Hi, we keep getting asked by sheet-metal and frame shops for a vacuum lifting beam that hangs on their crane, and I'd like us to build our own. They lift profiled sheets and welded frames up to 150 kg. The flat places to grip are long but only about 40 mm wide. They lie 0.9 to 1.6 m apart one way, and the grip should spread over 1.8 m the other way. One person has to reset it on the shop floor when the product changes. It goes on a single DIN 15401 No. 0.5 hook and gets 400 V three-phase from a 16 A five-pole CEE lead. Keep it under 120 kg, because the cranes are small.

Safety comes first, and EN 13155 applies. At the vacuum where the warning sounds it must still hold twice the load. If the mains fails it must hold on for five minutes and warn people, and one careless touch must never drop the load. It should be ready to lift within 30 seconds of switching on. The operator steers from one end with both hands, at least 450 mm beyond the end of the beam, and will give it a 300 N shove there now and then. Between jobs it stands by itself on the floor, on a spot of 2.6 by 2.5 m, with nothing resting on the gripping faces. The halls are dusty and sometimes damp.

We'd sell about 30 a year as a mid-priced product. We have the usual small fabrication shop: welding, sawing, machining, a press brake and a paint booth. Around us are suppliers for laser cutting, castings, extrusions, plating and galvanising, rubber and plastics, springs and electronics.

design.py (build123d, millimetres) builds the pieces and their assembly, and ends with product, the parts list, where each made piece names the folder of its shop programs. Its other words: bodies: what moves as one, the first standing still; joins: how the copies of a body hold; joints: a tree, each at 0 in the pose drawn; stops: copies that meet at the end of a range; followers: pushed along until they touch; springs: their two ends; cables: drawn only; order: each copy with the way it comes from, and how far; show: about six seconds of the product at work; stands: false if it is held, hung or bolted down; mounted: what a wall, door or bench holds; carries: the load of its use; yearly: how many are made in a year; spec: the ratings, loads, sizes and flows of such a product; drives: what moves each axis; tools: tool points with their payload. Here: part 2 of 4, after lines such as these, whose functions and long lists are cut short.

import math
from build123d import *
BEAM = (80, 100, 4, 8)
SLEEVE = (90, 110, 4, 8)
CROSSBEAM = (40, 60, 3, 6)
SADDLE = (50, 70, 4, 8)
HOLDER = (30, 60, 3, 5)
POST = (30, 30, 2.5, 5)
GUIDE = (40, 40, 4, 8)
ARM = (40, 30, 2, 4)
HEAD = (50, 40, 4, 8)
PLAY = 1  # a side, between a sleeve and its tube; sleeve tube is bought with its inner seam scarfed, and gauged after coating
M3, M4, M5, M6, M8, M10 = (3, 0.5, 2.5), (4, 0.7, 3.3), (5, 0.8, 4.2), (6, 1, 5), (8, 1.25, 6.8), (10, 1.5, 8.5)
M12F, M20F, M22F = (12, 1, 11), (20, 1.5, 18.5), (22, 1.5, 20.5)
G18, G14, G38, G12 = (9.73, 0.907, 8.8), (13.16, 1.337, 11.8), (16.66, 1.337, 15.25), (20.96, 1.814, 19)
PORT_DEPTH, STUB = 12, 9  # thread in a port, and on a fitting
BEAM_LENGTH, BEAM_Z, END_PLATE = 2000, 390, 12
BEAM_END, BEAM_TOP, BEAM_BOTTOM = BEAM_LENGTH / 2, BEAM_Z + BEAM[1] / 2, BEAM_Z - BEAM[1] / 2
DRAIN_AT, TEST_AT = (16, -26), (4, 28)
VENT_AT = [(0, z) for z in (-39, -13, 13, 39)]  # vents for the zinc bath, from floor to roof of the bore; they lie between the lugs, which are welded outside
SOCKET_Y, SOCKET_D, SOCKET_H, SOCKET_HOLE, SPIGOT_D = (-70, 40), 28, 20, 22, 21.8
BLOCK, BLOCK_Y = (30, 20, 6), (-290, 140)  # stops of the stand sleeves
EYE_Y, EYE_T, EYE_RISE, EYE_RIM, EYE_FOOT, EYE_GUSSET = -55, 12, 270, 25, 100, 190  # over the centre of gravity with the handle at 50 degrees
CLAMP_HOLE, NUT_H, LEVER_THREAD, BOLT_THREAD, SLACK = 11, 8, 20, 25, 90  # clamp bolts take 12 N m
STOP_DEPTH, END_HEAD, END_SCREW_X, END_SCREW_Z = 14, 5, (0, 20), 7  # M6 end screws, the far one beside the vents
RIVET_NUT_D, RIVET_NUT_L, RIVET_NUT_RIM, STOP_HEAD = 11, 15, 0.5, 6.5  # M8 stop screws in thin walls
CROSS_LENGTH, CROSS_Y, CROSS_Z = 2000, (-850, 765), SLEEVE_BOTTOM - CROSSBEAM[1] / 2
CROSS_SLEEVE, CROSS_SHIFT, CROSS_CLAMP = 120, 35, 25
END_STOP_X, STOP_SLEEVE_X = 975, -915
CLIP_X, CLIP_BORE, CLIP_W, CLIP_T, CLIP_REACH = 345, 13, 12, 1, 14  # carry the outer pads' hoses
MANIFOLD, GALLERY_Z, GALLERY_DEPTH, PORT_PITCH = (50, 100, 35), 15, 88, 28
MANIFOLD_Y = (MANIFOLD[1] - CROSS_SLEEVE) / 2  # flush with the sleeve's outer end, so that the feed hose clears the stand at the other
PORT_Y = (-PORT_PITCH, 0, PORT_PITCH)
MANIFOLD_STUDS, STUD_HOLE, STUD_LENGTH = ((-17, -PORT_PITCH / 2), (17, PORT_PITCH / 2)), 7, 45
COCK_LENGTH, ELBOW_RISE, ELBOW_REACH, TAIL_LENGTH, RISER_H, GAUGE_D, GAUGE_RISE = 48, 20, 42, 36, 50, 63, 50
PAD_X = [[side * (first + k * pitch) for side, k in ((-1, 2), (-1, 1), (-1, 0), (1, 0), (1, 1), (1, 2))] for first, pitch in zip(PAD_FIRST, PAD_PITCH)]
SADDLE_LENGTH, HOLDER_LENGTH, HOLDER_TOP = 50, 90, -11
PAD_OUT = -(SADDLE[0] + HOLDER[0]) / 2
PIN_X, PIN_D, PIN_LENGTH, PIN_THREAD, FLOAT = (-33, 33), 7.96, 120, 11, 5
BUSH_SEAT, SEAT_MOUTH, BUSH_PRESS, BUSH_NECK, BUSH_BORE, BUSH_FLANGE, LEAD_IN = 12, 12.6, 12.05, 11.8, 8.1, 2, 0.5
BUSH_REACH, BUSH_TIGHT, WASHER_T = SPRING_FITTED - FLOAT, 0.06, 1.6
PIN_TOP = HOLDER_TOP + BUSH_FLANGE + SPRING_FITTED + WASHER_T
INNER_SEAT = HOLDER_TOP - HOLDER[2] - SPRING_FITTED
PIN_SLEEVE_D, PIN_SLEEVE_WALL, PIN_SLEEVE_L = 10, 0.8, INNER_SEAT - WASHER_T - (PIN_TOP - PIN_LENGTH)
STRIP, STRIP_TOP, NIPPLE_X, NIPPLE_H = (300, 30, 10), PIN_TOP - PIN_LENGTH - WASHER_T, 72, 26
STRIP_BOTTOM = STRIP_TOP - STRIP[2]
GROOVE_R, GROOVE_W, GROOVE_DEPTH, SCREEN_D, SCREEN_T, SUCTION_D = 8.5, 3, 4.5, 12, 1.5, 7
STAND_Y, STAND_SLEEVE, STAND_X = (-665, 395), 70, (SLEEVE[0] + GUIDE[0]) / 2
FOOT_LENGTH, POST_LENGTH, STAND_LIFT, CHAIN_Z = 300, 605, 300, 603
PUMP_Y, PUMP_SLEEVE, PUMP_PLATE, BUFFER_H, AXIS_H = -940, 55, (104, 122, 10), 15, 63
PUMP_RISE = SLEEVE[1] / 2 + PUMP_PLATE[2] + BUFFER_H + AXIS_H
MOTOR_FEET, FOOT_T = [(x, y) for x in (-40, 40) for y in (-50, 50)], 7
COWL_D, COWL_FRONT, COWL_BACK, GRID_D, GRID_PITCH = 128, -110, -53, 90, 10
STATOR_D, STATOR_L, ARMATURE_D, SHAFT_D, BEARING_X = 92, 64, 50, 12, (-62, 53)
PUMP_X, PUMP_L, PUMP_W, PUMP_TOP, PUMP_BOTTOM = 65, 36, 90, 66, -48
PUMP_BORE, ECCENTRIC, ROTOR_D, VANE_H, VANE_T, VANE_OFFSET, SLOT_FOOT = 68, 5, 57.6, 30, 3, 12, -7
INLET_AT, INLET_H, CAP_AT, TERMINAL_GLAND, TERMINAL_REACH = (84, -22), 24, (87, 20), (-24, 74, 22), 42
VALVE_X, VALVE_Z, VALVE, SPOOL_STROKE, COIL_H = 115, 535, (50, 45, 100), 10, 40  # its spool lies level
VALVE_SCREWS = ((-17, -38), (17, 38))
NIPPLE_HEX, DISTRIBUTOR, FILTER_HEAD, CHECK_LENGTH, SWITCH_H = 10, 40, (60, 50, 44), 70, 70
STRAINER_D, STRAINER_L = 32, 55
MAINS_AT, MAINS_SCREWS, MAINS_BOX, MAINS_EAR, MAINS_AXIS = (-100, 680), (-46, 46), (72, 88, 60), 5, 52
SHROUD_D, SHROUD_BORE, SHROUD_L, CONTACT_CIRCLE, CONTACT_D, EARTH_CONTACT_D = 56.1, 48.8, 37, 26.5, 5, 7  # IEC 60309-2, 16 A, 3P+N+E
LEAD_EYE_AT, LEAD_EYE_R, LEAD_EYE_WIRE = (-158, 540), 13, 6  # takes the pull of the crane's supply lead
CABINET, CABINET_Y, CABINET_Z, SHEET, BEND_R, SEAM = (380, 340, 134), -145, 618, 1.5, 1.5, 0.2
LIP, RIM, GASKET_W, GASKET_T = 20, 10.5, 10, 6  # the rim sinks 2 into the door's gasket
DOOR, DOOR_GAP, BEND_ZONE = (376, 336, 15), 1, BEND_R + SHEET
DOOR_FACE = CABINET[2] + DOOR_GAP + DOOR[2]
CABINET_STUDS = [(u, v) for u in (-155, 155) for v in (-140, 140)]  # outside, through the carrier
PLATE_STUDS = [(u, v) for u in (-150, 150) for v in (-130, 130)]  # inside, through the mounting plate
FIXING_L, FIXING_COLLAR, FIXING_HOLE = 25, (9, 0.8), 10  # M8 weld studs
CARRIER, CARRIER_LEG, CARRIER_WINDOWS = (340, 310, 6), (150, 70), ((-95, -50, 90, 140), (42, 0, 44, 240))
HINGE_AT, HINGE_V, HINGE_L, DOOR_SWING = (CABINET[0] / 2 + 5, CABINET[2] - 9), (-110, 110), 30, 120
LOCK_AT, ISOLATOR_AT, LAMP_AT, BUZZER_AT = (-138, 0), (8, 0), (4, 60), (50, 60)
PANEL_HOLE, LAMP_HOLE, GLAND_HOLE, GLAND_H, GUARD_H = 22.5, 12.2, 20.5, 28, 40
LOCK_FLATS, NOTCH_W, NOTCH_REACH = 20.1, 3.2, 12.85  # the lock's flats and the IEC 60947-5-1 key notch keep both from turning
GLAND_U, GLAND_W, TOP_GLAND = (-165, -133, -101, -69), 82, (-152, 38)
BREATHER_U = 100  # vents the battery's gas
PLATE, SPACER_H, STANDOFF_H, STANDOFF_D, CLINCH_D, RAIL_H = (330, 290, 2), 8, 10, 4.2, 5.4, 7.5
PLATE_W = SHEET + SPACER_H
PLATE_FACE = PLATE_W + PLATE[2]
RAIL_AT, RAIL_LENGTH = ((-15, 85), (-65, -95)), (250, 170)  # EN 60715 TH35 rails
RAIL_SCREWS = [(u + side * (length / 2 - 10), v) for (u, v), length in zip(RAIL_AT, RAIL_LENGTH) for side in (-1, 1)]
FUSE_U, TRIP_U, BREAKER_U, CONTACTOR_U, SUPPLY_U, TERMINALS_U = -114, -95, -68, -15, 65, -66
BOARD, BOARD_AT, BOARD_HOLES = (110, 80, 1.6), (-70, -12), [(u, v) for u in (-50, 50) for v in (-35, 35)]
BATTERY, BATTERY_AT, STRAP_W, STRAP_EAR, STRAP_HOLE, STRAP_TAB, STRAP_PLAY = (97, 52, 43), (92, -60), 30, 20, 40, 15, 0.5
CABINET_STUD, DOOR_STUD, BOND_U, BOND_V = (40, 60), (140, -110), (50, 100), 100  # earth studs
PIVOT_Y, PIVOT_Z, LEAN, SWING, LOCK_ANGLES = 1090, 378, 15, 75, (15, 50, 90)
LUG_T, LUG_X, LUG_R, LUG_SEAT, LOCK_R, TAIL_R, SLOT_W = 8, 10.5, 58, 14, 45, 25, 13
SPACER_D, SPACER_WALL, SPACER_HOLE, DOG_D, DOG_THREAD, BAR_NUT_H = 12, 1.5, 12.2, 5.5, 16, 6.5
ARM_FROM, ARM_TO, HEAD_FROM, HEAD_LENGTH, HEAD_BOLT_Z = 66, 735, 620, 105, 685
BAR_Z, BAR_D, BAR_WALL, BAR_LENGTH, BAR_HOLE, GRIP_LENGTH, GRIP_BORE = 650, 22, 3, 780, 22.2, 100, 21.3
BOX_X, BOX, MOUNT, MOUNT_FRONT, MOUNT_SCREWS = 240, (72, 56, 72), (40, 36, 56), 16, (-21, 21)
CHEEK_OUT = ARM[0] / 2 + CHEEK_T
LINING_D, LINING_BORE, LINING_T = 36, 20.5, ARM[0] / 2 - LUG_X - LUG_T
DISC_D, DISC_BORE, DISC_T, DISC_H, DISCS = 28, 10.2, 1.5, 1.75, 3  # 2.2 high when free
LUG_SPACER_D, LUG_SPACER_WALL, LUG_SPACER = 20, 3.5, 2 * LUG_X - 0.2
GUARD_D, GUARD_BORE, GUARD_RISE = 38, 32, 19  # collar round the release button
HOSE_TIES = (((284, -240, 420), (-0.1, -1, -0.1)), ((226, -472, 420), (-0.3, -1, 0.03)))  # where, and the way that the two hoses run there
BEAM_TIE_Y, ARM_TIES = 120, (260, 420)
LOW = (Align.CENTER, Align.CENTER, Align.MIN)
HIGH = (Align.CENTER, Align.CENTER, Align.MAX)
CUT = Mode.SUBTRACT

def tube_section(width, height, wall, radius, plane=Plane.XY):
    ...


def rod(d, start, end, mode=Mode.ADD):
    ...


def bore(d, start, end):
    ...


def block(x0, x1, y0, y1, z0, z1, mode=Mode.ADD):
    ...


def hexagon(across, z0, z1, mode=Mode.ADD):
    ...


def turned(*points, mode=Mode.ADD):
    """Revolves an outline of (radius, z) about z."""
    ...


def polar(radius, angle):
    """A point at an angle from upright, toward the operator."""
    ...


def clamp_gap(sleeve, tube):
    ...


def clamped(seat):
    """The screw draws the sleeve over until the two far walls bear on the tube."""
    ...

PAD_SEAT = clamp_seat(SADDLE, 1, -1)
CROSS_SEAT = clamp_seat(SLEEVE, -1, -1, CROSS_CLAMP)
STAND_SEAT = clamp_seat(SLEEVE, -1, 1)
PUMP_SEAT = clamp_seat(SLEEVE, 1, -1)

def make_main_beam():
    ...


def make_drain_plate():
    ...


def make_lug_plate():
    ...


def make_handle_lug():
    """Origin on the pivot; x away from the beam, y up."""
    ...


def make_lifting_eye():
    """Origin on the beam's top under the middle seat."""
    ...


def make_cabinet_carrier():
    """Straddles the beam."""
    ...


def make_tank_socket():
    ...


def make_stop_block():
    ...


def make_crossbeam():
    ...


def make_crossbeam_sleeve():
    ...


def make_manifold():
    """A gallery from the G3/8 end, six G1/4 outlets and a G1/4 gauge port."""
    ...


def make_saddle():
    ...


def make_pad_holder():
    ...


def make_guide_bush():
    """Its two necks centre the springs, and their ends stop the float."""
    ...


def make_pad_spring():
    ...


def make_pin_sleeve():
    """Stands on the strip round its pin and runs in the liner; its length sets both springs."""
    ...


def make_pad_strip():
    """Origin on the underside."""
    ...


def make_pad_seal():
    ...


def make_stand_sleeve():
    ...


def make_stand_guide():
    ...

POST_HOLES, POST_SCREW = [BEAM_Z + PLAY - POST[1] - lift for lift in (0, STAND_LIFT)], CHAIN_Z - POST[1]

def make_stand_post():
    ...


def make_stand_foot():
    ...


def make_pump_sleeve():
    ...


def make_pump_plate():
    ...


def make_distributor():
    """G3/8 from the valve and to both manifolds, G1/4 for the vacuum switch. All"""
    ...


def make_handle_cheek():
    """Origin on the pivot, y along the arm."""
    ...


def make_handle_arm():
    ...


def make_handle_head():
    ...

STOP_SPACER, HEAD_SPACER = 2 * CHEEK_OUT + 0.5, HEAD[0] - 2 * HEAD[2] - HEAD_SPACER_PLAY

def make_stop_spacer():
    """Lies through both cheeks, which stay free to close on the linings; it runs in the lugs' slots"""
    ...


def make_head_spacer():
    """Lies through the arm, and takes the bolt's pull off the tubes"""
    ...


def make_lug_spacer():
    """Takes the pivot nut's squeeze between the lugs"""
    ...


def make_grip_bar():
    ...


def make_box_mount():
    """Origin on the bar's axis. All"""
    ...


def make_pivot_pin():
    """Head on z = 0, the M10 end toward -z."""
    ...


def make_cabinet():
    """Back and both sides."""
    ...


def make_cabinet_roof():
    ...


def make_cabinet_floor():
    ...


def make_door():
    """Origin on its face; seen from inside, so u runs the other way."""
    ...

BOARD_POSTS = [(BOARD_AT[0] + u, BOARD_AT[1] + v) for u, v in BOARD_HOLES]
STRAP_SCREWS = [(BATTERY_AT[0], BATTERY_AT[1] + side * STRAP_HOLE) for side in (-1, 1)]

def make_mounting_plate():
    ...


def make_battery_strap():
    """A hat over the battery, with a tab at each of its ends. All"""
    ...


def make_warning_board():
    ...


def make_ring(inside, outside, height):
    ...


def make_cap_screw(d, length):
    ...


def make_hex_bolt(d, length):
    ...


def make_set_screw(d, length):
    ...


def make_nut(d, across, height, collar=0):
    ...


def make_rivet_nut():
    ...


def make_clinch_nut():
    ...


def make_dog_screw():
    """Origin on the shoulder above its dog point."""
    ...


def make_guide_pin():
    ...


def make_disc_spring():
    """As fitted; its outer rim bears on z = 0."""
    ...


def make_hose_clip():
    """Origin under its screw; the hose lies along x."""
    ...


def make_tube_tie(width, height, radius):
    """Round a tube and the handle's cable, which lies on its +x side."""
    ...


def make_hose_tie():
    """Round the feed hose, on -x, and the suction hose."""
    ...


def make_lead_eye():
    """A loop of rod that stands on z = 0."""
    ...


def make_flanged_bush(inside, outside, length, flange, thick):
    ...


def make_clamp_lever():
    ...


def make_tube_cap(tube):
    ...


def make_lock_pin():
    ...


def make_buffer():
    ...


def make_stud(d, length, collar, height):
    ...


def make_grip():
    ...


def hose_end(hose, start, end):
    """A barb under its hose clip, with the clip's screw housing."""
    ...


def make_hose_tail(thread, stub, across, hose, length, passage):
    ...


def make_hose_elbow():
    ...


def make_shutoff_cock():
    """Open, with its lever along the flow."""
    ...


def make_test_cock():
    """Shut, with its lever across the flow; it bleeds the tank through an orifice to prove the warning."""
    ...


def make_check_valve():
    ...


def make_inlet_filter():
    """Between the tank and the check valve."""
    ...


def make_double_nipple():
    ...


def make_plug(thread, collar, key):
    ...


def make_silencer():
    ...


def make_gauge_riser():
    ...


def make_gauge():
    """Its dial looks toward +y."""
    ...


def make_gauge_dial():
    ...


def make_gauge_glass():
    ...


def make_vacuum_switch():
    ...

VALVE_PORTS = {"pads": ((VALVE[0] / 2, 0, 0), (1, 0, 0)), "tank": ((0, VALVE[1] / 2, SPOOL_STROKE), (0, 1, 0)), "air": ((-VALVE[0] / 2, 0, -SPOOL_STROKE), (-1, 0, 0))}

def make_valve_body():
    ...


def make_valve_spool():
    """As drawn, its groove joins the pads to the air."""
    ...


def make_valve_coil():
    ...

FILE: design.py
def make_filter_head():
    length, width, height = FILTER_HEAD
    with BuildPart() as head:
        Box(*FILTER_HEAD)
        chamfer(head.edges().filter_by(Axis.Z), 8)
        for side in (-1, 1):
            bore(G38[0], (side * length / 2, 0, 0), (side * (length / 2 - PORT_DEPTH), 0, 0))
        bore(12, (-length / 2, 0, 0), (5, 0, 0))
        bore(12, (0, 0, 0), (0, 0, -height))
        bore(12, (length / 2, 0, 0), (12, 0, 0))
        bore(7, (16.5, 0, 0), (16.5, 0, -height))
    return head.part


def make_filter_element():
    """Deflector, sintered element and baffle."""
    with BuildPart() as element:
        turned((7, 0), (12, 0), (12, -8), (18, -10), (18, -12), (12, -12), (12, -52), (18, -56), (18, -58), (0, -58), (0, -52), (7, -52))
        for z in (-22, -32, -42):
            bore(7, (-13, 0, z), (13, 0, z))
    return element.part


def make_filter_bowl():
    with BuildPart() as bowl:
        turned((20.5, 0), (23, 0), (23, -85), (16, -96), (6, -99), (5, -110), (0, -110), (0, -96), (15, -93), (20.5, -84))
    return bowl.part


def make_filter_guard():
    """Bowl guard with its collar."""
    with BuildPart() as guard:
        turned((23, 0), (28, 0), (28, -16), (24.5, -16), (24.5, -84), (23, -84))
        for z in (-32, -50, -68):
            bore(11, (-30, 0, z), (30, 0, z))
            bore(11, (0, -30, z), (0, 30, z))
    return guard.part


# ---------------------------------------------------------------- bought motor pump
def make_motor_housing():
    with BuildPart() as housing:
        with BuildSketch(Plane.YZ.offset(-50)):
            Circle(51)
            for angle in range(60, 196, 15):
                with Locations(Rot(0, 0, angle)), Locations((55, 0)):
                    Rectangle(14, 2.5)
            for side in (-1, 1):
                Polygon((side * 22, -42), (side * 30, -AXIS_H), (side * 40, -AXIS_H), (side * 38, -32), align=None)
                with Locations((side * 44, FOOT_T / 2 - AXIS_H)):
                    Rectangle(28, FOOT_T)
        extrude(amount=100)
        rod(104, (-64, 0, 0), (-50, 0, 0))
        rod(116, (50, 0, 0), (PUMP_X, 0, 0))
        for angle in (45, 135):  # tie-bolt bosses
            y, z = polar(57, -angle)
            rod(12, (44, y, z), (PUMP_X - 4, y, z))
            rod(7, (40, y, z), (44, y, z))
        for angle in (0, 120, 240):  # lugs that carry the cowl
            y, z = polar(COWL_D / 2 - 1, -angle)
            rod(8, (-59, 0.7 * y, 0.7 * z), (-59, 0.998 * y, 0.998 * z))
        bore(STATOR_D, (-50, 0, 0), (52, 0, 0))
        bore(SHAFT_D + 1, (-70, 0, 0), (PUMP_X, 0, 0))
        bore(32, (BEARING_X[0], 0, 0), (BEARING_X[1] + 10, 0, 0))
        for x, y in MOTOR_FEET:
            bore(7, (x, y, -AXIS_H), (x, y, FOOT_T - AXIS_H))
        block(-20, 46, 46, 56, -22, 24)
    return housing.part


def make_fan_cowl():
    """Origin on its grid, z toward the motor."""
    depth = COWL_BACK - COWL_FRONT
    with BuildPart() as cowl:
        Cylinder(COWL_D / 2, depth, align=LOW)
        fillet(cowl.edges().sort_by(Axis.Z)[0], 19)
        offset(amount=-1, openings=cowl.faces().sort_by(Axis.Z)[-1])
        with BuildSketch(Plane.XY.offset(-1)):
            spots = [(i * GRID_PITCH, j * GRID_PITCH) for i in range(-4, 5) for j in range(-4, 5)]
            with Locations(*[spot for spot in spots if 0 < math.hypot(*spot) < GRID_D / 2]):
                Rectangle(7, 7)
            Circle(GRID_D / 2 - 1, mode=Mode.INTERSECT)
            Circle(9, mode=CUT)
            Circle(3.5)
        extrude(amount=3, mode=CUT)
        for outer, inner in ((GRID_D / 2 + 1.5, GRID_D / 2 - 0.5), (7.5, 4.5)):  # beads round the grid and its hub
            turned((inner, 0.5), (inner + 0.5, -0.8), (outer - 0.5, -0.8), (outer, 0.5))
        r = COWL_D / 2
        with BuildSketch(Plane.XZ.rotated((0, 0, 105))), Locations((r, depth - 14)):
            Rectangle(1, 22)
        revolve(axis=Axis.Z, revolution_arc=60)  # rating plate
        with Locations((0, 0, depth - 6)), PolarLocations(r - 0.5, 3, 90), Locations(Plane.YZ):  # screws into the housing's lugs
            Cone(3.5, 2.5, 3, align=LOW)
    return cowl.part


def make_terminal_box():
    x, y, z = TERMINAL_GLAND
    with BuildPart() as box:
        block(x, 50, 56, 90, -30, 44)
        fillet(box.edges().filter_by(Axis.Y), 5)
        lid = Plane(box.faces().sort_by(Axis.Y)[-1].center(), (1, 0, 0), (0, 1, 0))
        with BuildSketch(lid.offset(-4)):
            Rectangle(80, 80)
            RectangleRounded(72, 72, 4, mode=CUT)
        extrude(amount=-1, mode=CUT)  # seam of the lid
        with Locations(lid), GridLocations(60, 60, 2, 2):
            Cone(3.5, 2.5, 2, align=LOW)  # its screws
        with Locations(Plane((x, y, z), z_dir=(-1, 0, 0))):
            Cylinder(10, 12, align=LOW)
        rod(15, (x, y, z), (x - TERMINAL_REACH, y, z))
        for step in (16, 24, 32):
            rod(18, (x - step, y, z), (x - step - 5, y, z))
    return box.part


def make_motor_stator():
    with BuildPart() as stator:
        half, r = STATOR_L / 2, ARMATURE_D / 2 + 0.3
        turned((r, -half), (28, -half), (30, -46), (40, -46), (42, -half), (STATOR_D / 2, -half), (STATOR_D / 2, half), (42, half), (40, 46), (30, 46), (28, half), (r, half))
    return stator.part


def make_motor_rotor():
    with BuildPart() as rotor:
        rod(SHAFT_D, (-92, 0, 0), (PUMP_X + PUMP_L - 1, 0, 0))
        rod(16, (BEARING_X[0] + 10, 0, 0), (BEARING_X[1], 0, 0))
        rod(ARMATURE_D, (-STATOR_L / 2, 0, 0), (STATOR_L / 2, 0, 0))
        block(PUMP_X + 6, PUMP_X + PUMP_L - 6, -2, 2, 0, 7.8)  # key, 4 x 4
    return rotor.part


def make_motor_fan():
    with BuildPart() as fan:
        rod(24, (-90, 0, 0), (-68, 0, 0))
        rod(90, (-70, 0, 0), (-68, 0, 0))
        with BuildSketch(Plane.YZ.offset(-86)), PolarLocations(32, 9):
            Rectangle(44, 2)
        extrude(amount=17)
        bore(SHAFT_D, (-92, 0, 0), (-66, 0, 0))
    return fan.part


def make_pump_housing():
    with BuildPart() as housing:
        block(PUMP_X, PUMP_X + PUMP_L + 10, -PUMP_W / 2, PUMP_W / 2, PUMP_BOTTOM, PUMP_TOP - 6)
        block(PUMP_X + 2, PUMP_X + PUMP_L + 8, 2 - PUMP_W / 2, PUMP_W / 2 - 2, PUMP_TOP - 6, PUMP_TOP)
        chamfer(housing.edges().filter_by(Axis.X).group_by(Axis.Z)[0], 16)
        block(PUMP_X + PUMP_L, PUMP_X + PUMP_L + 10, -PUMP_W, PUMP_W, PUMP_BOTTOM, PUMP_TOP - 18, CUT)
        bore(PUMP_BORE, (PUMP_X, 0, -ECCENTRIC), (PUMP_X + PUMP_L, 0, -ECCENTRIC))
        x, y = INLET_AT
        rod(19, (x, y, PUMP_TOP), (x, y, PUMP_TOP + 7))
        hose_end(16, (x, y, PUMP_TOP + 7), (x, y, PUMP_TOP + INLET_H))
        bore(9, (x, y, PUMP_TOP + INLET_H), (x, y, 0))
        bore(9, (*CAP_AT, PUMP_TOP), (*CAP_AT, 0))
        rod(6, (x + 19, y - 15, PUMP_TOP), (x + 19, y - 15, PUMP_TOP + 26))  # relief valve
        rod(10, (x + 19, y - 15, PUMP_TOP + 20), (x + 19, y - 15, PUMP_TOP + 28))
        for dx, dy in ((-11, 38), (-11, -38), (19, 38), (-11, -4)):
            rod(7, (x + dx, dy, PUMP_TOP), (x + dx, dy, PUMP_TOP + 3))
    return housing.part


def make_pump_cover():
    x = PUMP_X + PUMP_L
    with BuildPart() as cover:
        block(x, x + 10, -PUMP_W / 2, PUMP_W / 2, PUMP_BOTTOM, PUMP_TOP - 18)
        chamfer(cover.edges().filter_by(Axis.X).group_by(Axis.Z)[0], 16)
        with BuildSketch(Plane.YZ.offset(x + 10)), Locations((0, -ECCENTRIC)), PolarLocations(37, 7, 90):
            Circle(4.25)
        extrude(amount=4)
    return cover.part


def make_exhaust_cap():
    with BuildPart() as cap:
        turned((4.5, 0), (13, 0), (13, 12), (17, 13), (17, 19), (15.5, 20), (0, 20), (0, 11), (4.5, 11))
        bore(6, (0, 0, 6), (20, 0, 6))
    return cap.part


def make_vane_rotor():
    """Four tangential slots; z along the shaft."""
    with BuildPart() as rotor:
        with BuildSketch(Plane.XY.offset(0.05)):
            Circle(ROTOR_D / 2)
            Circle(SHAFT_D / 2, mode=CUT)
            with Locations((0, 3.9)):
                Rectangle(4, 7.8, mode=CUT)
            with PolarLocations(0, 4), Locations((SLOT_FOOT, VANE_OFFSET)):
                Rectangle(ROTOR_D, VANE_T + 0.1, align=(Align.MIN, Align.CENTER), mode=CUT)
        extrude(amount=PUMP_L - 0.1)
    return rotor.part


def make_vane():
    """Origin in the middle of its rounded tip, which points to +x."""
    with BuildPart() as vane:
        with BuildSketch(Plane.XY.offset(0.05)):
            Circle(VANE_T / 2)
            Rectangle(VANE_H - VANE_T / 2, VANE_T, align=(Align.MAX, Align.CENTER))
        extrude(amount=PUMP_L - 0.1)
    return vane.part


def vane_reach(angle):
    """How far along its slot a vane's tip lies when it touches the bore."""
    along, across = -ECCENTRIC * math.sin(math.radians(angle)), -ECCENTRIC * math.cos(math.radians(angle))
    return along + math.sqrt((PUMP_BORE / 2 - VANE_T / 2 - 0.02) ** 2 - (VANE_OFFSET - across) ** 2)


# ---------------------------------------------------------------- bought electrical parts; panel face on z = 0
def make_gland(cable, guard=0):
    with BuildPart() as gland:
        rod(M20F[0], (0, 0, -9), (0, 0, 0))
        hexagon(24, 0, 5)
        turned((0, 5), (9.5, 5), (9.5, 8), (11.5, 8), (11.5, 22), (8.5, GLAND_H), (0, GLAND_H))
        hexagon(23, 9, 18)
        if guard:
            rod(cable + 2, (0, 0, GLAND_H), (0, 0, GLAND_H + guard))
            for z in range(GLAND_H + 3, GLAND_H + guard - 2, 6):
                rod(cable + 6, (0, 0, z), (0, 0, z + 3))
        bore(cable + 0.2, (0, 0, -9), (0, 0, GLAND_H + guard))
    return gland.part


def make_breather():
    with BuildPart() as breather:
        rod(M20F[0], (0, 0, -9), (0, 0, 0))
        hexagon(24, 0, 5)
        turned((0, 5), (11, 5), (11, 10), (9, 12), (0, 12))
        bore(10, (0, 0, -9), (0, 0, 9))
        bore(3, (-12, 0, 7.5), (12, 0, 7.5))
    return breather.part


def make_lamp(thread, lens, height, depth):
    with BuildPart() as lamp:
        turned((0, -depth), (thread[0] / 2, -depth), (thread[0] / 2, 0), (lens / 2, 0), (lens / 2, height / 2), (lens / 3, height), (0, height))
    return lamp.part


def make_isolator_plate():
    with BuildPart() as plate:
        with BuildSketch():
            RectangleRounded(54, 54, 4)
        extrude(amount=7)
        with BuildSketch(Plane.XY.offset(6)):
            RectangleRounded(49, 49, 2)
        extrude(amount=1, mode=CUT)  # the field inside its rim
        rod(M22F[0], (0, 0, 0), (0, 0, -14))
        block(0.1 - NOTCH_W / 2, NOTCH_W / 2 - 0.1, 0, NOTCH_REACH - 0.15, 0.2 - SHEET, 0)  # key
        bore(8.1, (0, 0, -14), (0, 0, 6))
    return plate.part


def make_isolator_switch():
    with BuildPart() as switch:
        block(-23, 23, -27, 27, -62, 0)
        bore(M22F[0], (0, 0, 0), (0, 0, -14))
        with Locations((0, 0, -42)), GridLocations(13, 54, 3, 2):
            Box(8, 6, 10, mode=CUT)
    return switch.part


def make_knob(d, height, shaft):
    """A round knob with a grip bar; its shaft points to -z."""
    with BuildPart() as knob:
        Cylinder(d / 2, height / 3, align=LOW)
        with BuildSketch():
            SlotOverall(1.15 * d, d / 3)
        extrude(amount=height)
        rod(8, (0, 0, 0), (0, 0, -shaft))
    return knob.part


LOCK_DEPTH, CAM_T = DOOR[2] + DOOR_GAP + SHEET, 4


def make_lock_housing():
    with BuildPart() as housing:
        with BuildSketch():
            RectangleRounded(36, 38, 3)
        extrude(amount=10, taper=8)
        with BuildSketch():
            Circle(M22F[0] / 2)
            Rectangle(2 * M22F[0], LOCK_FLATS - 0.3, mode=Mode.INTERSECT)
        extrude(amount=0.1 - LOCK_DEPTH)
        bore(16, (0, 0, 10), (0, 0, 2))
        bore(10.1, (0, 0, 2), (0, 0, -LOCK_DEPTH))
    return housing.part


def make_lock_cam():
    with BuildPart() as cam:
        with BuildSketch():
            with Locations((-16.5, 0)):
                SlotOverall(53, 20)
            Rectangle(7, 7, mode=CUT)
        extrude(amount=-CAM_T)
        bearing = cam.faces().sort_by(Axis.Z)[-1]
        chamfer(bearing.outer_wire().edges(), 4.5, 2.8, reference=bearing)  # the ramp that draws the door in
    return cam.part


def make_lock_insert():
    with BuildPart() as insert:
        turned((0, 8), (2.5, 8), (2.5, 4), (7.5, 4), (7.5, 2), (5, 2), (5, -LOCK_DEPTH), (0, -LOCK_DEPTH))
        block(-6, 6, -1.5, 1.5, 4, 8)  # double bit
        block(-3.5, 3.5, -3.5, 3.5, 0.2 - LOCK_DEPTH - CAM_T, -LOCK_DEPTH)
        bore(M5[0], (0, 0, -LOCK_DEPTH - CAM_T), (0, 0, 8 - LOCK_DEPTH))
    return insert.part


def make_hinge_half(moving):
    """Weld-on hinge; z along its pin, the leaf toward the cabinet's side at -x."""
    with BuildPart() as half:
        if moving:
            rod(9.6, (0, 0, 0), (0, 0, HINGE_L))
            block(-4, 0, -21, 0, 0, HINGE_L)
            block(DOOR[0] / 2 - HINGE_AT[0], 0, -21, -11, 0, HINGE_L)
            swing = math.radians(DOOR_SWING)
            block(0, (CABINET[0] / 2 - HINGE_AT[0] + math.sin(swing)) / math.cos(swing), -1, 1, 0, HINGE_L)  # nose that ends the swing
            bore(5.15, (0, 0, 0), (0, 0, HINGE_L))
        else:
            rod(9.6, (0, 0, -HINGE_L), (0, 0, 0))
            block(CABINET[0] / 2 - HINGE_AT[0], -2, 0, 16, -HINGE_L, 0)
            bore(5, (0, 0, 0), (0, 0, -HINGE_L))
    return half.part


def make_hinge_pin():
    """Knurled where it is driven into the fixed half; its head keeps the door down."""
    top = HINGE_L + 0.5
    with BuildPart() as pin:
        turned((0, 2 - HINGE_L), (2, 2 - HINGE_L), (2.53, 3 - HINGE_L), (2.53, -2), (2.5, -2), (2.5, top), (4, top), (3.5, top + 2), (0, top + 2))
    return pin.part


def make_door_gasket():
    with BuildPart() as gasket:
        extrude(tube_section(*[size - 2 * LIP + SHEET + GASKET_W for size in CABINET[:2]], GASKET_W, GASKET_W + 1), -GASKET_T)
    return gasket.part


def make_rail(length):
    with BuildPart() as rail:
        with BuildSketch(Plane.YZ):
            half = [(13.5, 0), (13.5, RAIL_H - 1), (17.5, RAIL_H - 1), (17.5, RAIL_H), (12.5, RAIL_H), (12.5, 1)]
            Polygon(*half, *[(-y, z) for y, z in half[::-1]], align=None)
        extrude(amount=length / 2, both=True)
        with Locations((10 - length / 2, 0, 1), (length / 2 - 10, 0, 1)):
            Hole(2.25)
    return rail.part


def make_rail_device(width, height, depth, nose, poles):
    """Switchgear that snaps on a TH35 rail, whose face is z = 0."""
    with BuildPart() as device:
        with BuildSketch(Plane.YZ):
            half = [(17.5, 0), (17.5, -1), (16.9, -1), (17.5, -3), (19, -3), (19, 0), (height / 2, 0), (height / 2, depth - nose), (height / 4, depth - nose), (height / 4, depth)]
            Polygon(*half[1:5], (19, 1), (17.5, 1), align=None)
            mirror(about=Plane.YZ)
            Polygon(*half[6:], *[(-y, z) for y, z in half[:5:-1]], align=None)
        extrude(amount=width / 2, both=True)
        with Locations((0, 0, depth - nose)), GridLocations(width / poles, 0.75 * height, poles, 2):
            Cylinder(min(3, 0.35 * width / poles), 8, mode=CUT)  # terminal screws
    return device.part


def make_battery():
    with BuildPart() as battery:
        Box(*BATTERY, align=LOW)
        fillet(battery.edges().filter_by(Axis.Z), 2)
        chamfer(battery.edges().group_by(Axis.Z)[-1], 1)
        for u in (-38, 38):
            block(u - 2.4, u + 2.4, BATTERY[1] / 2, BATTERY[1] / 2 + 6, 30, 31)
    return battery.part


def make_mains_inlet():
    """CEE inlet on a wall box: its shroud points down, the lead leaves at the top."""
    width, depth, height = MAINS_BOX
    with BuildPart() as inlet:
        block(-width / 2, width / 2, 0, depth, -height / 2, height / 2)
        fillet(inlet.edges().filter_by(Axis.Y), 6)
        block(MAINS_SCREWS[0] - 8, MAINS_SCREWS[1] + 8, 0, MAINS_EAR, -10, 10)
        with Locations((0, MAINS_AXIS, -height / 2)):
            Cylinder(SHROUD_D / 2, SHROUD_L, align=HIGH)
            with Locations((0, -SHROUD_D / 2, 0)):
                Cylinder(3, SHROUD_L, align=HIGH)  # key, by the earth pin
            with Locations((0, SHROUD_D / 2, 0)):
                Box(14, 10, 5, align=HIGH)  # lug for the coupler's lid
            Cylinder(SHROUD_BORE / 2, SHROUD_L, align=HIGH, mode=CUT)
            with PolarLocations(CONTACT_CIRCLE / 2, 5, -90):
                Cylinder(CONTACT_D / 2, SHROUD_L - 5, align=HIGH)
            with Locations((0, -CONTACT_CIRCLE / 2, 0)):
                Cylinder(EARTH_CONTACT_D / 2, SHROUD_L - 1, align=HIGH)
        rod(22, (0, MAINS_AXIS, height / 2), (0, MAINS_AXIS, height / 2 + 22))
        for x in MAINS_SCREWS:
            bore(5.5, (x, 0, 0), (x, MAINS_EAR, 0))
    return inlet.part


BOX_GLAND = 18


def make_button_box(glands, guarded=False):
    """Its back on y = 0, its lid toward -y, glands underneath."""
    width, depth, height = BOX
    with BuildPart() as box:
        block(-width / 2, width / 2, -depth, 0, -height / 2, height / 2)
        fillet(box.edges().filter_by(Axis.Y), 6)
        with BuildSketch(Plane.XZ.offset(depth - 16)):
            Rectangle(width + 2, height + 2)
            RectangleRounded(width - 2, height - 2, 5, mode=CUT)
        extrude(amount=1, mode=CUT)  # seam of the lid
        with Locations(Plane.XZ.offset(depth)), GridLocations(width - 16, height - 16, 2, 2):
            Cylinder(3.5, 6, mode=CUT)
        block(-21, 21, -depth - 1, -depth, -21, 21)  # legend plate
        if guarded:
            rod(GUARD_D, (0, -depth, 0), (0, -depth - GUARD_RISE, 0))
            bore(GUARD_BORE, (0, -depth - 1, 0), (0, -depth - GUARD_RISE, 0))
        rod(30, (0, -depth, 0), (0, -depth - 4, 0))
        bore(8.1, (0, -depth - 4, 0), (0, 16 - depth, 0))
        for x in glands:
            rod(18, (x, -22, -height / 2), (x, -22, -height / 2 - 20))
        for z in MOUNT_SCREWS:
            bore(M4[0], (0, 0, z), (0, -12, z))
    return box.part


def make_push_button():
    with BuildPart() as button:
        turned((0, -16), (4, -16), (4, 4), (14, 4), (14, 9), (10, 12), (0, 13))
    return button.part


# ---------------------------------------------------------------- places
def facing(point, way, across=None):
    return Location(Plane(origin=point, x_dir=across, z_dir=way))


def on_cabinet(u, v, w):
    return (u, CABINET_Y - w, CABINET_Z + v)


def point(place, x=0.0, y=0.0, z=0.0):
    return [round(c, 3) for c in (place * Pos(x, y, z)).position]


def heading(place, x=0.0, y=0.0, z=1.0):
    return [round(c, 4) for c in ((place * Pos(x, y, z)).position - place.position).normalized()]


def screwed(seat, gap, thread, turn=0):
    """A clamp screw whose tip bears on the tube inside."""
    return Location(seat) * Pos(0, 0, thread - gap) * Rot(0, 0, turn)


BEAM_GAP, CROSS_GAP = clamp_gap(SLEEVE, BEAM), clamp_gap(SADDLE, CROSSBEAM)
UP, DOWN, LEFT, RIGHT, FRONT, BACK = (0, 0, 1), (0, 0, -1), (-1, 0, 0), (1, 0, 0), (0, -1, 0), (0, 1, 0)
ENDS = ("near", "far")

near_end = Pos(0, END_PLATE - BEAM_END, BEAM_Z) * Rot(90, 0, 0)
far_end = Rot(0, 0, 180) * near_end
sockets = [facing((BEAM[0] / 2, y, BEAM_Z), RIGHT, UP) for y in SOCKET_Y]
crossbeams = [Pos(0, y, CROSS_Z) * clamped(CROSS_SEAT) for y in CROSS_Y]
cross_sleeves = [Pos(0, y + CROSS_SHIFT, BEAM_Z) * clamped(CROSS_SEAT) for y in CROSS_Y]
clips = [place * facing((x, CROSSBEAM[0] / 2, 0), BACK, RIGHT) for place in crossbeams for x in (-CLIP_X, CLIP_X)]
manifolds = [place * Pos(0, 0, SLEEVE[1] / 2) * Rot(0, 0, 180 * k) * Pos(0, MANIFOLD_Y, 0) for k, place in enumerate(cross_sleeves)]
cocks = [place * facing((side * MANIFOLD[0] / 2, y, GALLERY_Z), (side, 0, 0), UP) for place in manifolds for side in (-1, 1) for y in PORT_Y]
manifold_studs = [place * Pos(x, y, 0) for place in manifolds for x, y in MANIFOLD_STUDS]
gauge_ports = [place * Pos(0, PORT_Y[0], MANIFOLD[2]) for place in manifolds]
gauge = gauge_ports[1] * Rot(0, 0, 180) * Pos(0, 0, RISER_H)
pads = [place * Pos(x, 0, 0) * Rot(0, 0, 180 * k) * clamped(PAD_SEAT) for k, place in enumerate(crossbeams) for x in PAD_X[k]]
pins = [pad * Pos(x, PAD_OUT, 0) for pad in pads for x in PIN_X]
stop_sleeve = crossbeams[1] * Pos(STOP_SLEEVE_X, 0, 0) * Rot(180, 0, 0) * clamped(PAD_SEAT)
stands = [Pos(0, y, BEAM_Z) * clamped(STAND_SEAT) for y in STAND_Y]
posts = [Pos(STAND_X - PLAY, y, POST[1]) for y in STAND_Y]
stand_pins = [place * facing((STAND_X, GUIDE[1] / 2, 0), BACK) for place in stands]
stop_seats = [place * facing((x, 0, -CROSSBEAM[1] / 2), DOWN) for place in crossbeams for x in (-END_STOP_X, END_STOP_X)] + [place * facing((0, -POST[1] / 2, POST_SCREW), FRONT) for place in posts]
pump_sleeve = Pos(0, PUMP_Y, BEAM_Z) * clamped(PUMP_SEAT)
pump = pump_sleeve * Pos(0, 0, PUMP_RISE)
vane_rotor = pump * Location(Plane.YZ.offset(PUMP_X))
VANE_ANGLES = (0, 90, 180, 270)
vanes = [vane_rotor * Rot(0, 0, angle) * Pos(vane_reach(angle), VANE_OFFSET, 0) for angle in VANE_ANGLES]
CARRIER_BACK = CABINET_Y + CARRIER[2]
valve = Pos(VALVE_X, CARRIER_BACK + VALVE[1] / 2, VALVE_Z) * Rot(0, -90, 0)
valve_ports = {name: valve * facing(*port, UP) for name, port in VALVE_PORTS.items()}
coils = [valve * Rot(0, turn, 0) * Pos(0, 0, VALVE[2] / 2) for turn in (0, 180)]
distributor = Pos(valve.position) * Pos(0, 0, VALVE[0] / 2 + NIPPLE_HEX + DISTRIBUTOR / 2)
check_valve = sockets[0] * Pos(0, 0, SOCKET_H + STRAINER_L)
tails = [distributor * facing(Vector(way) * DISTRIBUTOR / 2, way, UP) for way in (RIGHT, BACK)] + [valve_ports["tank"]]
line_filter = Pos(BEAM[0] / 2 + SOCKET_H + NIPPLE_HEX + FILTER_HEAD[0] / 2, SOCKET_Y[1], BEAM_Z)
filter_bowl = line_filter * Pos(0, 0, -FILTER_HEAD[2] / 2)
elbows = [place * facing((0, MANIFOLD[1] / 2, GALLERY_Z), BACK, RIGHT) for place in manifolds] + [line_filter * facing((FILTER_HEAD[0] / 2, 0, 0), RIGHT, UP)]
mains_inlet = Pos(MAINS_AT[0], CARRIER_BACK, MAINS_AT[1])
cabinet = Pos(0, CABINET_Y, CABINET_Z) * Rot(90, 0, 0)
door_face = cabinet * Pos(0, 0, DOOR_FACE)
hinges = [Pos(*on_cabinet(HINGE_AT[0], v, HINGE_AT[1])) for v in HINGE_V]
glands = [cabinet * facing((u, -CABINET[1] / 2, GLAND_W), FRONT, UP) for u in GLAND_U] + [cabinet * facing((TOP_GLAND[0], CABINET[1] / 2, TOP_GLAND[1]), BACK, RIGHT)]
breather = cabinet * facing((BREATHER_U, -CABINET[1] / 2, GLAND_W), FRONT, UP)
buzzer = cabinet * facing((-CABINET[0] / 2, *BUZZER_AT), LEFT)
studs = [cabinet * facing((CABINET_STUD[0], SHEET - CABINET[1] / 2, CABINET_STUD[1]), BACK), door_face * facing((*DOOR_STUD, -SHEET), DOWN)]
studs += [cabinet * facing((u, BOND_V, w), DOWN) for u, w in zip(BOND_U, (0, -CARRIER[2]))]
rail_face = cabinet * Pos(0, 0, PLATE_FACE + RAIL_H)
behind_panel = Pos(0, 0, -SHEET) * Rot(180, 0, 0)
handle = Pos(0, PIVOT_Y, PIVOT_Z) * Rot(-LEAN, 0, 0)
mounts = [handle * Pos(x, 0, BAR_Z) for x in (-BOX_X, BOX_X)]
boxes = [mount * Pos(0, -MOUNT_FRONT, 0) for mount in mounts]
buttons = [box * facing((0, -BOX[1] - 4, 0), FRONT, UP) for box in boxes]
handle_pin = handle * facing((CHEEK_OUT, 0, LOCK_R), RIGHT)
pivot_end = handle * facing((CHEEK_OUT, 0, 0), RIGHT)
hose_ties = [facing(at, way, Vector(UP).cross(Vector(way))) for at, way in HOSE_TIES]
beam_tie = facing((0, BEAM_TIE_Y, BEAM_Z), FRONT, LEFT)
arm_ties = [handle * facing((0, 0, z), UP, BACK) for z in ARM_TIES]

if __name__ == "__main__":
    saddle, holder, strip, seal, spring = make_saddle(), make_pad_holder(), make_pad_strip(), make_pad_seal(), make_pad_spring()
    bush, liner, guide_pin, pin_sleeve = make_guide_bush(), make_flanged_bush(PIN_SLEEVE_D + 0.1, BUSH_SEAT + BUSH_TIGHT, 3, 18, 1), make_guide_pin(), make_pin_sleeve()
    nipple, screen, cock = make_hose_tail(G18, 6, 14, 13, NIPPLE_H, 5), make_ring(SUCTION_D, SCREEN_D - 0.2, SCREEN_T), make_shutoff_cock()
    weld_nut, lever, clamp_bolt, lock_pin = make_nut(10, 17, NUT_H), make_clamp_lever(), make_hex_bolt(10, BOLT_THREAD), make_lock_pin()
    washer_5, washer_6, washer_8 = make_ring(5.3, 10, 1), make_ring(6.4, 12, WASHER_T), make_ring(8.4, 16, WASHER_T)
    nut_8, plate_screw, fixing = make_nut(8, 13, 6.8, 2.4), make_cap_screw(4, 6), make_stud(8, FIXING_L, *FIXING_COLLAR)
    panel_nut, gland_nut, vane = make_nut(M22F[0], 27, 5), make_nut(M20F[0], 26, 6), make_vane()
    assembly = Compound(children=[
        Pos(0, 0, BEAM_Z) * make_main_beam(),  # Main beam-1
        near_end * make_drain_plate(),  # Drain plate-1
        far_end * make_lug_plate(),  # Lug plate-1
        *[Location(Plane.YZ.offset(x)) * Pos(PIVOT_Y, PIVOT_Z) * make_handle_lug() for x in (-LUG_X - LUG_T, LUG_X)],  # Handle lug
        Location(Plane.YZ.offset(-EYE_T / 2)) * Pos(EYE_Y, BEAM_TOP) * make_lifting_eye(),  # Lifting eye-1
        cabinet * Pos(0, 0, -CARRIER[2]) * make_cabinet_carrier(),  # Cabinet carrier-1
        *[place * make_tank_socket() for place in sockets],  # Tank socket
        *[Pos(0, y, BEAM_BOTTOM - BLOCK[2]) * make_stop_block() for y in BLOCK_Y],  # Stop block
        near_end * Pos(*DRAIN_AT, END_PLATE) * make_plug(G12, 26, 10),  # Drain plug-1
        near_end * Pos(*TEST_AT, END_PLATE) * Rot(0, 0, 90) * make_test_cock(),  # Test cock-1
        *[place * make_plug(G14, 18, 6) for place in (gauge_ports[0], *[far_end * Pos(*at, END_PLATE) for at in VENT_AT])],  # Port plug
        *[place * make_rivet_nut() for place in stop_seats],  # Rivet nut
        *[place * Pos(0, 0, RIVET_NUT_RIM) * make_cap_screw(8, 16) for place in stop_seats],  # Stop screw
        *[place * facing((x, -BEAM[1] / 2, END_SCREW_Z), FRONT) * make_cap_screw(6, 10) for place, x in zip((near_end, far_end), END_SCREW_X)],  # End screw

        *[place * make_crossbeam() for place in crossbeams],  # Crossbeam
        *[place * make_crossbeam_sleeve() for place in cross_sleeves],  # Crossbeam sleeve
        *[place * facing((side * CROSS_LENGTH / 2, 0, 0), (side, 0, 0), BACK) * make_tube_cap(CROSSBEAM) for place in crossbeams for side in (-1, 1)],  # Crossbeam cap
        *[place * screwed(CROSS_SEAT, BEAM_GAP, LEVER_THREAD, -90) * lever for place in cross_sleeves],  # Beam lever
        stop_sleeve * screwed(PAD_SEAT, CROSS_GAP, LEVER_THREAD) * lever,  # Beam lever

        stop_sleeve * saddle,  # Stop sleeve-1
        *[place * make_hose_clip() for place in clips],  # Hose clip
        *[place * Pos(0, 0, 2 * CLIP_T) * make_cap_screw(5, 8) for place in clips],  # Clip screw
        *[place * make_manifold() for place in manifolds],  # Manifold
        *[place * make_stud(5, STUD_LENGTH, 6.5, 1) for place in manifold_studs],  # Manifold stud
        *[place * Pos(0, 0, MANIFOLD[2]) * washer_5 for place in manifold_studs],  # Manifold washer
        *[place * Pos(0, 0, MANIFOLD[2] + 1) * make_nut(5, 8, 4.7, 1.5) for place in manifold_studs],  # Manifold nut
        *[place * cock for place in cocks],  # Shut-off cock
        *[place * make_hose_elbow() for place in elbows],  # Hose elbow
        gauge_ports[1] * make_gauge_riser(),  # Gauge riser-1
        gauge * make_gauge(),  # Gauge-1
        gauge * facing((0, 11, GAUGE_RISE), BACK, LEFT) * make_gauge_dial(),  # Gauge dial-1
        gauge * facing((0, 15, GAUGE_RISE), BACK) * make_gauge_glass(),  # Gauge glass-1

        *[pad * saddle for pad in pads],  # Pad saddle
        *[pad * Pos(0, PAD_OUT, HOLDER_TOP - HOLDER[1] / 2) * holder for pad in pads],  # Pad holder
        *[pad * Location(PAD_SEAT) * weld_nut for pad in pads + [stop_sleeve]],  # Weld nut
        *[place * Location(seat) * weld_nut for places, seat in ((cross_sleeves, CROSS_SEAT), (stands, STAND_SEAT), ([pump_sleeve], PUMP_SEAT)) for place in places],  # Weld nut
        *[pad * screwed(PAD_SEAT, CROSS_GAP, LEVER_THREAD, 120 if pad is pads[6] else 180) * lever for pad in pads],  # Pad lever
        *[pin * Pos(0, 0, HOLDER_TOP) * bush for pin in pins],  # Guide bush
        *[pin * facing((0, 0, HOLDER_TOP - HOLDER[1]), DOWN) * liner for pin in pins],  # Guide liner
        *[pin * Pos(0, 0, z) * spring for z in (HOLDER_TOP + BUSH_FLANGE, INNER_SEAT) for pin in pins],  # Pad spring
        *[pin * Pos(0, 0, PIN_TOP - PIN_LENGTH) * pin_sleeve for pin in pins],  # Pin sleeve
        *[pin * Pos(0, 0, z - WASHER_T) * washer_8 for z in (PIN_TOP, INNER_SEAT) for pin in pins],  # Seat washer
        *[pin * Pos(0, 0, PIN_TOP) * guide_pin for pin in pins],  # Guide pin
        *[pin * Pos(0, 0, STRIP_TOP) * washer_6 for pin in pins],  # Foot washer
        *[pad * Pos(0, PAD_OUT, STRIP_BOTTOM) * strip for pad in pads],  # Pad strip
        *[pad * Pos(0, PAD_OUT, STRIP_BOTTOM) * seal for pad in pads],  # Pad seal
        *[pad * Pos(NIPPLE_X, PAD_OUT, STRIP_BOTTOM) * screen for pad in pads],  # Pad screen
        *[pad * Pos(NIPPLE_X, PAD_OUT, STRIP_TOP) * nipple for pad in pads],  # Pad nipple

        *[place * make_stand_sleeve() for place in stands],  # Stand sleeve
        *[place * Pos(STAND_X, 0, 0) * make_stand_guide() for place in stands],  # Stand guide
        *[place * make_stand_post() for place in posts],  # Stand post
        *[place * Pos(-STAND_X, 0, -POST[1] / 2) * make_stand_foot() for place in posts],  # Stand foot
        *[place * Pos(0, 0, POST_LENGTH) * make_tube_cap(POST) for place in posts],  # Post cap
        *[place * screwed(STAND_SEAT, BEAM_GAP, BOLT_THREAD) * clamp_bolt for place in stands],  # Clamp bolt
        pump_sleeve * screwed(PUMP_SEAT, BEAM_GAP, BOLT_THREAD) * clamp_bolt,  # Clamp bolt
        pump_sleeve * Location(PUMP_SEAT) * Pos(0, 0, NUT_H) * make_nut(10, 16, 5),  # Jam nut-1
        *[place * lock_pin for place in stand_pins + [handle_pin]],  # Lock pin

        pump_sleeve * make_pump_sleeve(),  # Pump sleeve-1
        pump_sleeve * Pos(0, 0, SLEEVE[1] / 2) * make_pump_plate(),  # Pump plate-1
        *[pump * Pos(x, y, -AXIS_H - BUFFER_H) * make_buffer() for x, y in MOTOR_FEET],  # Pump buffer
        *[pump * Pos(x, y, FOOT_T - AXIS_H) * washer_6 for x, y in MOTOR_FEET],  # Pump washer
        *[pump * Pos(x, y, FOOT_T - AXIS_H + WASHER_T) * make_hex_bolt(6, 14) for x, y in MOTOR_FEET],  # Pump screw
        pump * make_motor_housing(),  # Motor housing-1
        pump * Location(Plane.YZ.offset(COWL_FRONT)) * make_fan_cowl(),  # Fan cowl-1
        pump * make_terminal_box(),  # Terminal box-1
        pump * Rot(0, 90, 0) * make_motor_stator(),  # Motor stator-1
        pump * make_motor_rotor(),  # Motor rotor-1
        pump * make_motor_fan(),  # Motor fan-1
        *[pump * Location(Plane.YZ.offset(x)) * make_ring(SHAFT_D, 18.4, 10) for x in BEARING_X],  # Bearing inner ring
        *[pump * Location(Plane.YZ.offset(x)) * make_ring(18.5, 32, 10) for x in BEARING_X],  # Bearing outer ring
        pump * make_pump_housing(),  # Pump housing-1
        pump * make_pump_cover(),  # Pump cover-1
        pump * Pos(*CAP_AT, PUMP_TOP) * make_exhaust_cap(),  # Exhaust cap-1
        vane_rotor * make_vane_rotor(),  # Vane rotor-1
        *[place * vane for place in vanes],  # Vane

        sockets[0] * Pos(0, 0, SOCKET_H) * make_inlet_filter(),  # Inlet filter-1
        check_valve * make_check_valve(),  # Check valve-1
        *[place * make_double_nipple() for place in (sockets[1] * Pos(0, 0, SOCKET_H), valve_ports["pads"])],  # Double nipple
        line_filter * make_filter_head(),  # Filter head-1
        filter_bowl * make_filter_element(),  # Filter element-1
        filter_bowl * make_filter_bowl(),  # Filter bowl-1
        filter_bowl * make_filter_guard(),  # Filter guard-1
        valve * make_valve_body(),  # Valve body-1
        valve * make_valve_spool(),  # Valve spool-1
        *[place * make_valve_coil() for place in coils],  # Valve coil
        *[valve * facing((x, VALVE[1] / 2, z), BACK) * make_cap_screw(5, 50) for x, z in VALVE_SCREWS],  # Valve screw
        valve_ports["air"] * make_silencer(),  # Silencer-1
        distributor * make_distributor(),  # Distributor-1
        distributor * Pos(0, 0, DISTRIBUTOR / 2) * make_vacuum_switch(),  # Vacuum switch-1
        *[place * make_hose_tail(G38, STUB, 19, 20, TAIL_LENGTH, 10) for place in tails],  # Hose tail
        mains_inlet * make_mains_inlet(),  # Mains inlet-1
        *[mains_inlet * facing((x, MAINS_EAR, 0), BACK) * make_cap_screw(5, 10) for x in MAINS_SCREWS],  # Inlet screw
        facing((LEAD_EYE_AT[0], CARRIER_BACK, LEAD_EYE_AT[1]), BACK, UP) * make_lead_eye(),  # Lead eye-1
        *[place * make_hose_tie() for place in hose_ties],  # Hose tie
        beam_tie * make_tube_tie(BEAM[0], BEAM[1], BEAM[3]),  # Beam tie-1
        *[place * make_tube_tie(ARM[1], ARM[0], ARM[3]) for place in arm_ties],  # Arm tie

        cabinet * make_cabinet(),  # Cabinet-1
        cabinet * make_cabinet_roof(),  # Cabinet roof-1
        cabinet * Rot(0, 0, 180) * make_cabinet_floor(),  # Cabinet floor-1
        door_face * Rot(0, 180, 0) * make_door(),  # Door-1
        door_face * Pos(0, 0, -SHEET) * make_door_gasket(),  # Door gasket-1
        *[place * make_hinge_half(False) for place in hinges],  # Hinge knuckle
        *[place * make_hinge_pin() for place in hinges],  # Hinge pin
        *[place * make_hinge_half(True) for place in hinges],  # Hinge socket
        door_face * Pos(*LOCK_AT) * make_lock_housing(),  # Lock housing-1
        door_face * Pos(*LOCK_AT) * make_lock_insert(),  # Lock insert-1
        door_face * Pos(*LOCK_AT, -LOCK_DEPTH) * make_lock_cam(),  # Lock cam-1
        door_face * facing((*LOCK_AT, -LOCK_DEPTH - CAM_T), DOWN) * make_cap_screw(5, 8),  # Cam screw-1
        door_face * Pos(*ISOLATOR_AT) * make_isolator_plate(),  # Isolator plate-1
        door_face * Pos(*ISOLATOR_AT, -SHEET) * make_isolator_switch(),  # Isolator switch-1
        door_face * Pos(*ISOLATOR_AT, 6) * make_knob(34, 28, 19),  # Isolator knob-1
        door_face * Pos(*LAMP_AT) * make_lamp(M12F, 14, 4, 24),  # Ready lamp-1
        door_face * Pos(*LAMP_AT) * behind_panel * make_nut(M12F[0], 15, 3),  # Lamp nut-1
        buzzer * make_lamp(M22F, 29, 4, 34),  # Warning buzzer-1
        *[place * behind_panel * panel_nut for place in (door_face * Pos(*LOCK_AT), buzzer)],  # Panel nut
        glands[0] * make_gland(10, GUARD_H),  # Guarded gland-1
        glands[4] * make_gland(10, GUARD_H),  # Guarded gland-2
        glands[1] * make_gland(12),  # Motor gland-1
        *[place * make_gland(8) for place in glands[2:4]],  # Gland
        breather * make_breather(),  # Breather-1
        *[place * behind_panel * gland_nut for place in glands + [breather]],  # Gland nut
        *[place * make_stud(6, 14, 10, 3) for place in studs],  # Earth stud
        *[place * Pos(0, 0, 3) * make_nut(6, 10, 5.2) for place in studs],  # Earth nut
        *[cabinet * facing((u, v, 0), DOWN) * fixing for u, v in CABINET_STUDS],  # Cabinet stud
        *[cabinet * facing((u, v, -CARRIER[2]), DOWN) * washer_8 for u, v in CABINET_STUDS],  # Cabinet washer
        *[cabinet * facing((u, v, -CARRIER[2] - WASHER_T), DOWN) * nut_8 for u, v in CABINET_STUDS],  # Lock nut
        *[cabinet * Pos(u, v, SHEET) * fixing for u, v in PLATE_STUDS],  # Cabinet stud
        *[cabinet * Pos(u, v, SHEET) * make_ring(10.5, 18, SPACER_H) for u, v in PLATE_STUDS],  # Plate spacer
        *[cabinet * Pos(u, v, PLATE_FACE) * washer_8 for u, v in PLATE_STUDS],  # Cabinet washer
        *[cabinet * Pos(u, v, PLATE_FACE + WASHER_T) * nut_8 for u, v in PLATE_STUDS],  # Plate nut
        cabinet * Pos(0, 0, PLATE_W) * make_mounting_plate(),  # Mounting plate-1
        *[cabinet * facing((u, v, PLATE_W), DOWN) * make_clinch_nut() for u, v in RAIL_SCREWS + STRAP_SCREWS],  # Clinch nut
        cabinet * Pos(*RAIL_AT[0], PLATE_FACE) * make_rail(RAIL_LENGTH[0]),  # Device rail-1
        cabinet * Pos(*RAIL_AT[1], PLATE_FACE) * make_rail(RAIL_LENGTH[1]),  # Terminal rail-1
        *[cabinet * Pos(u, v, PLATE_FACE + 1) * plate_screw for u, v in RAIL_SCREWS],  # Plate screw
        *[cabinet * Pos(u, v, PLATE_FACE + SHEET) * plate_screw for u, v in STRAP_SCREWS],  # Plate screw
        rail_face * Pos(FUSE_U, RAIL_AT[0][1]) * make_rail_device(18, 84, 68, 24, 1),  # Control fuse-1
        rail_face * Pos(BREAKER_U, RAIL_AT[0][1]) * make_rail_device(45, 90, 75, 26, 3),  # Motor breaker-1
        rail_face * Pos(TRIP_U, RAIL_AT[0][1]) * make_rail_device(9, 90, 68, 19, 1),  # Breaker contact-1
        rail_face * Pos(CONTACTOR_U, RAIL_AT[0][1]) * make_rail_device(45, 70, 74, 18, 4),  # Contactor-1
        rail_face * Pos(SUPPLY_U, RAIL_AT[0][1]) * make_rail_device(40, 90, 92, 10, 4),  # Power supply-1
        rail_face * Pos(TERMINALS_U, RAIL_AT[1][1]) * make_rail_device(124, 50, 44, 6, 20),  # Terminal strip-1
        cabinet * Pos(*BATTERY_AT, PLATE_FACE) * make_battery(),  # Battery-1
        cabinet * Pos(*BATTERY_AT, PLATE_FACE) * make_battery_strap(),  # Battery strap-1
        *[cabinet * Pos(u, v, PLATE_W) * make_ring(3, STANDOFF_D, STANDOFF_H) for u, v in BOARD_POSTS],  # Board standoff
        cabinet * Pos(*BOARD_AT, PLATE_W + STANDOFF_H) * make_warning_board(),  # Warning board-1
        *[cabinet * Pos(u, v, PLATE_W + STANDOFF_H + BOARD[2]) * make_cap_screw(3, 6) for u, v in BOARD_POSTS],  # Board screw

        *[handle * Location(Plane.YZ.offset(x)) * make_handle_cheek() for x in (-CHEEK_OUT, ARM[0] / 2)],  # Handle cheek
        handle * Pos(0, 0, ARM_FROM) * make_handle_arm(),  # Handle arm-1
        handle * Pos(0, 0, HEAD_FROM) * make_handle_head(),  # Handle head-1
        handle * Pos(0, 0, ARM_TO) * make_tube_cap(ARM),  # Arm cap-1
        handle * Pos(0, 0, BAR_Z) * make_grip_bar(),  # Grip bar-1
        *[handle * facing((side * BAR_LENGTH / 2, 0, BAR_Z), (side, 0, 0)) * make_grip() for side in (-1, 1)],  # Grip
        *[facing((side * (LUG_X + LUG_T), PIVOT_Y, PIVOT_Z), (side, 0, 0)) * make_flanged_bush(12.03, LUG_SEAT + BUSH_TIGHT, LUG_T, 20, 1) for side in (-1, 1)],  # Pivot bush
        handle * facing((-CHEEK_OUT, 0, 0), LEFT) * make_pivot_pin(),  # Pivot pin-1
        *[facing((side * (LUG_X + LUG_T), PIVOT_Y, PIVOT_Z), (side, 0, 0)) * make_ring(LINING_BORE, LINING_D, LINING_T) for side in (-1, 1)],  # Friction washer
        facing((-LUG_SPACER / 2, PIVOT_Y, PIVOT_Z), RIGHT) * make_lug_spacer(),  # Lug spacer-1
        *[pivot_end * Pos(0, 0, (k + k % 2) * DISC_H) * Rot(180 * (k % 2), 0, 0) * make_disc_spring() for k in range(DISCS)],  # Disc spring
        pivot_end * Pos(0, 0, DISCS * DISC_H) * make_ring(10.5, 20, 2),  # Pivot washer-1
        pivot_end * Pos(0, 0, DISCS * DISC_H + 2) * make_nut(10, 16, 8.4, 3),  # Pivot nut-1
        *[handle * facing((-x, 0, z), LEFT) * make_hex_bolt(8, 65) for x, z in ((STOP_SPACER / 2, -TAIL_R), (HEAD[0] / 2, HEAD_BOLT_Z))],  # Handle bolt
        *[handle * facing((x, 0, z), RIGHT) * nut_8 for x, z in ((STOP_SPACER / 2, -TAIL_R), (HEAD[0] / 2, HEAD_BOLT_Z))],  # Lock nut
        handle * facing((-STOP_SPACER / 2, 0, -TAIL_R), RIGHT) * make_stop_spacer(),  # Stop spacer-1
        handle * facing((-HEAD_SPACER / 2, 0, HEAD_BOLT_Z), RIGHT) * make_head_spacer(),  # Head spacer-1
        handle * facing((0, BAR_D / 2, BAR_Z), BACK) * make_dog_screw(),  # Bar screw-1
        handle * facing((0, HEAD[1] / 2, BAR_Z), BACK) * make_nut(8, 14, BAR_NUT_H),  # Bar nut-1
        *[place * make_box_mount() for place in mounts],  # Box mount
        *[place * facing((0, BAR_D / 2 + 8, 0), BACK) * make_set_screw(6, 8) for place in mounts],  # Mount set screw
        *[place * facing((0, MOUNT[1] - MOUNT_FRONT, z), BACK) * make_cap_screw(4, 45) for place in mounts for z in MOUNT_SCREWS],  # Box screw
        boxes[0] * make_button_box([BOX_GLAND]),  # Selector box-1
        buttons[0] * make_knob(24, 16, 16),  # Selector knob-1
        boxes[1] * make_button_box([-BOX_GLAND, BOX_GLAND], guarded=True),  # Button box-1
        buttons[1] * make_push_button(),  # Release button-1
    ])


# ---------------------------------------------------------------- the product
ZINC, BLUE, GREY, BLACK = "zinc steel", "#1c3578 paint", "#d2d4d0 paint", "black plastic"
STEEL, HIGH_YIELD = "mild steel S235", "structural steel S355"


def made(name, material=STEEL, finish=ZINC, folder=None):
    return {name: {"folder": folder or name.lower().replace(" ", "_"), "material": material, "finish": finish}}


def bought(name, what, finish=ZINC, material=None, grams=None, *threads):
    extra = {"finish": finish, "material": material, "grams": grams, "threads": list(threads)}
    return {name: {"bought": what, **{key: value for key, value in extra.items() if value}}}


def thread(male, size, start, end):
    along_z = lambda p: list(p) if isinstance(p, (tuple, Vector)) else [0, 0, p]
    return {"male": male, "d": size[0], "pitch": size[1], "from": along_z(start), "to": along_z(end)}


def stub(size, length=STUB):
    return thread(True, size, 0, -length)


def copies(name, *numbers):
    return [f"{name}-{n}" for n in numbers or (1,)]


def firsts(*names):
    return [f"{name}-1" for name in names]


def upto(last, first=1):
    return range(first, last + 1)


def put(what, way=None, travel=None):
    step = {"put": [what] if isinstance(what, str) else list(what)}
    return {**step, "from": [round(c, 4) for c in way], "travel": travel} if way else step


def put_via(what, *moves):
    return {**put(what), "path": [list(move) for move in moves]}


def group(name, *steps):
    return {"group": name, "steps": list(steps)}


def slide(name, on, at, axis, low, high, **more):
    return {"name": name, "type": "slide", "on": on, "moves": name, "at": list(at), "axis": list(axis), "range": [low, high], **more}


def hinge(name, on, at, axis, swing=None, **more):
    return {"name": name, "type": "hinge", "on": on, "moves": name, "at": list(at), "axis": list(axis), **({"range": [0, swing]} if swing else {}), **more}
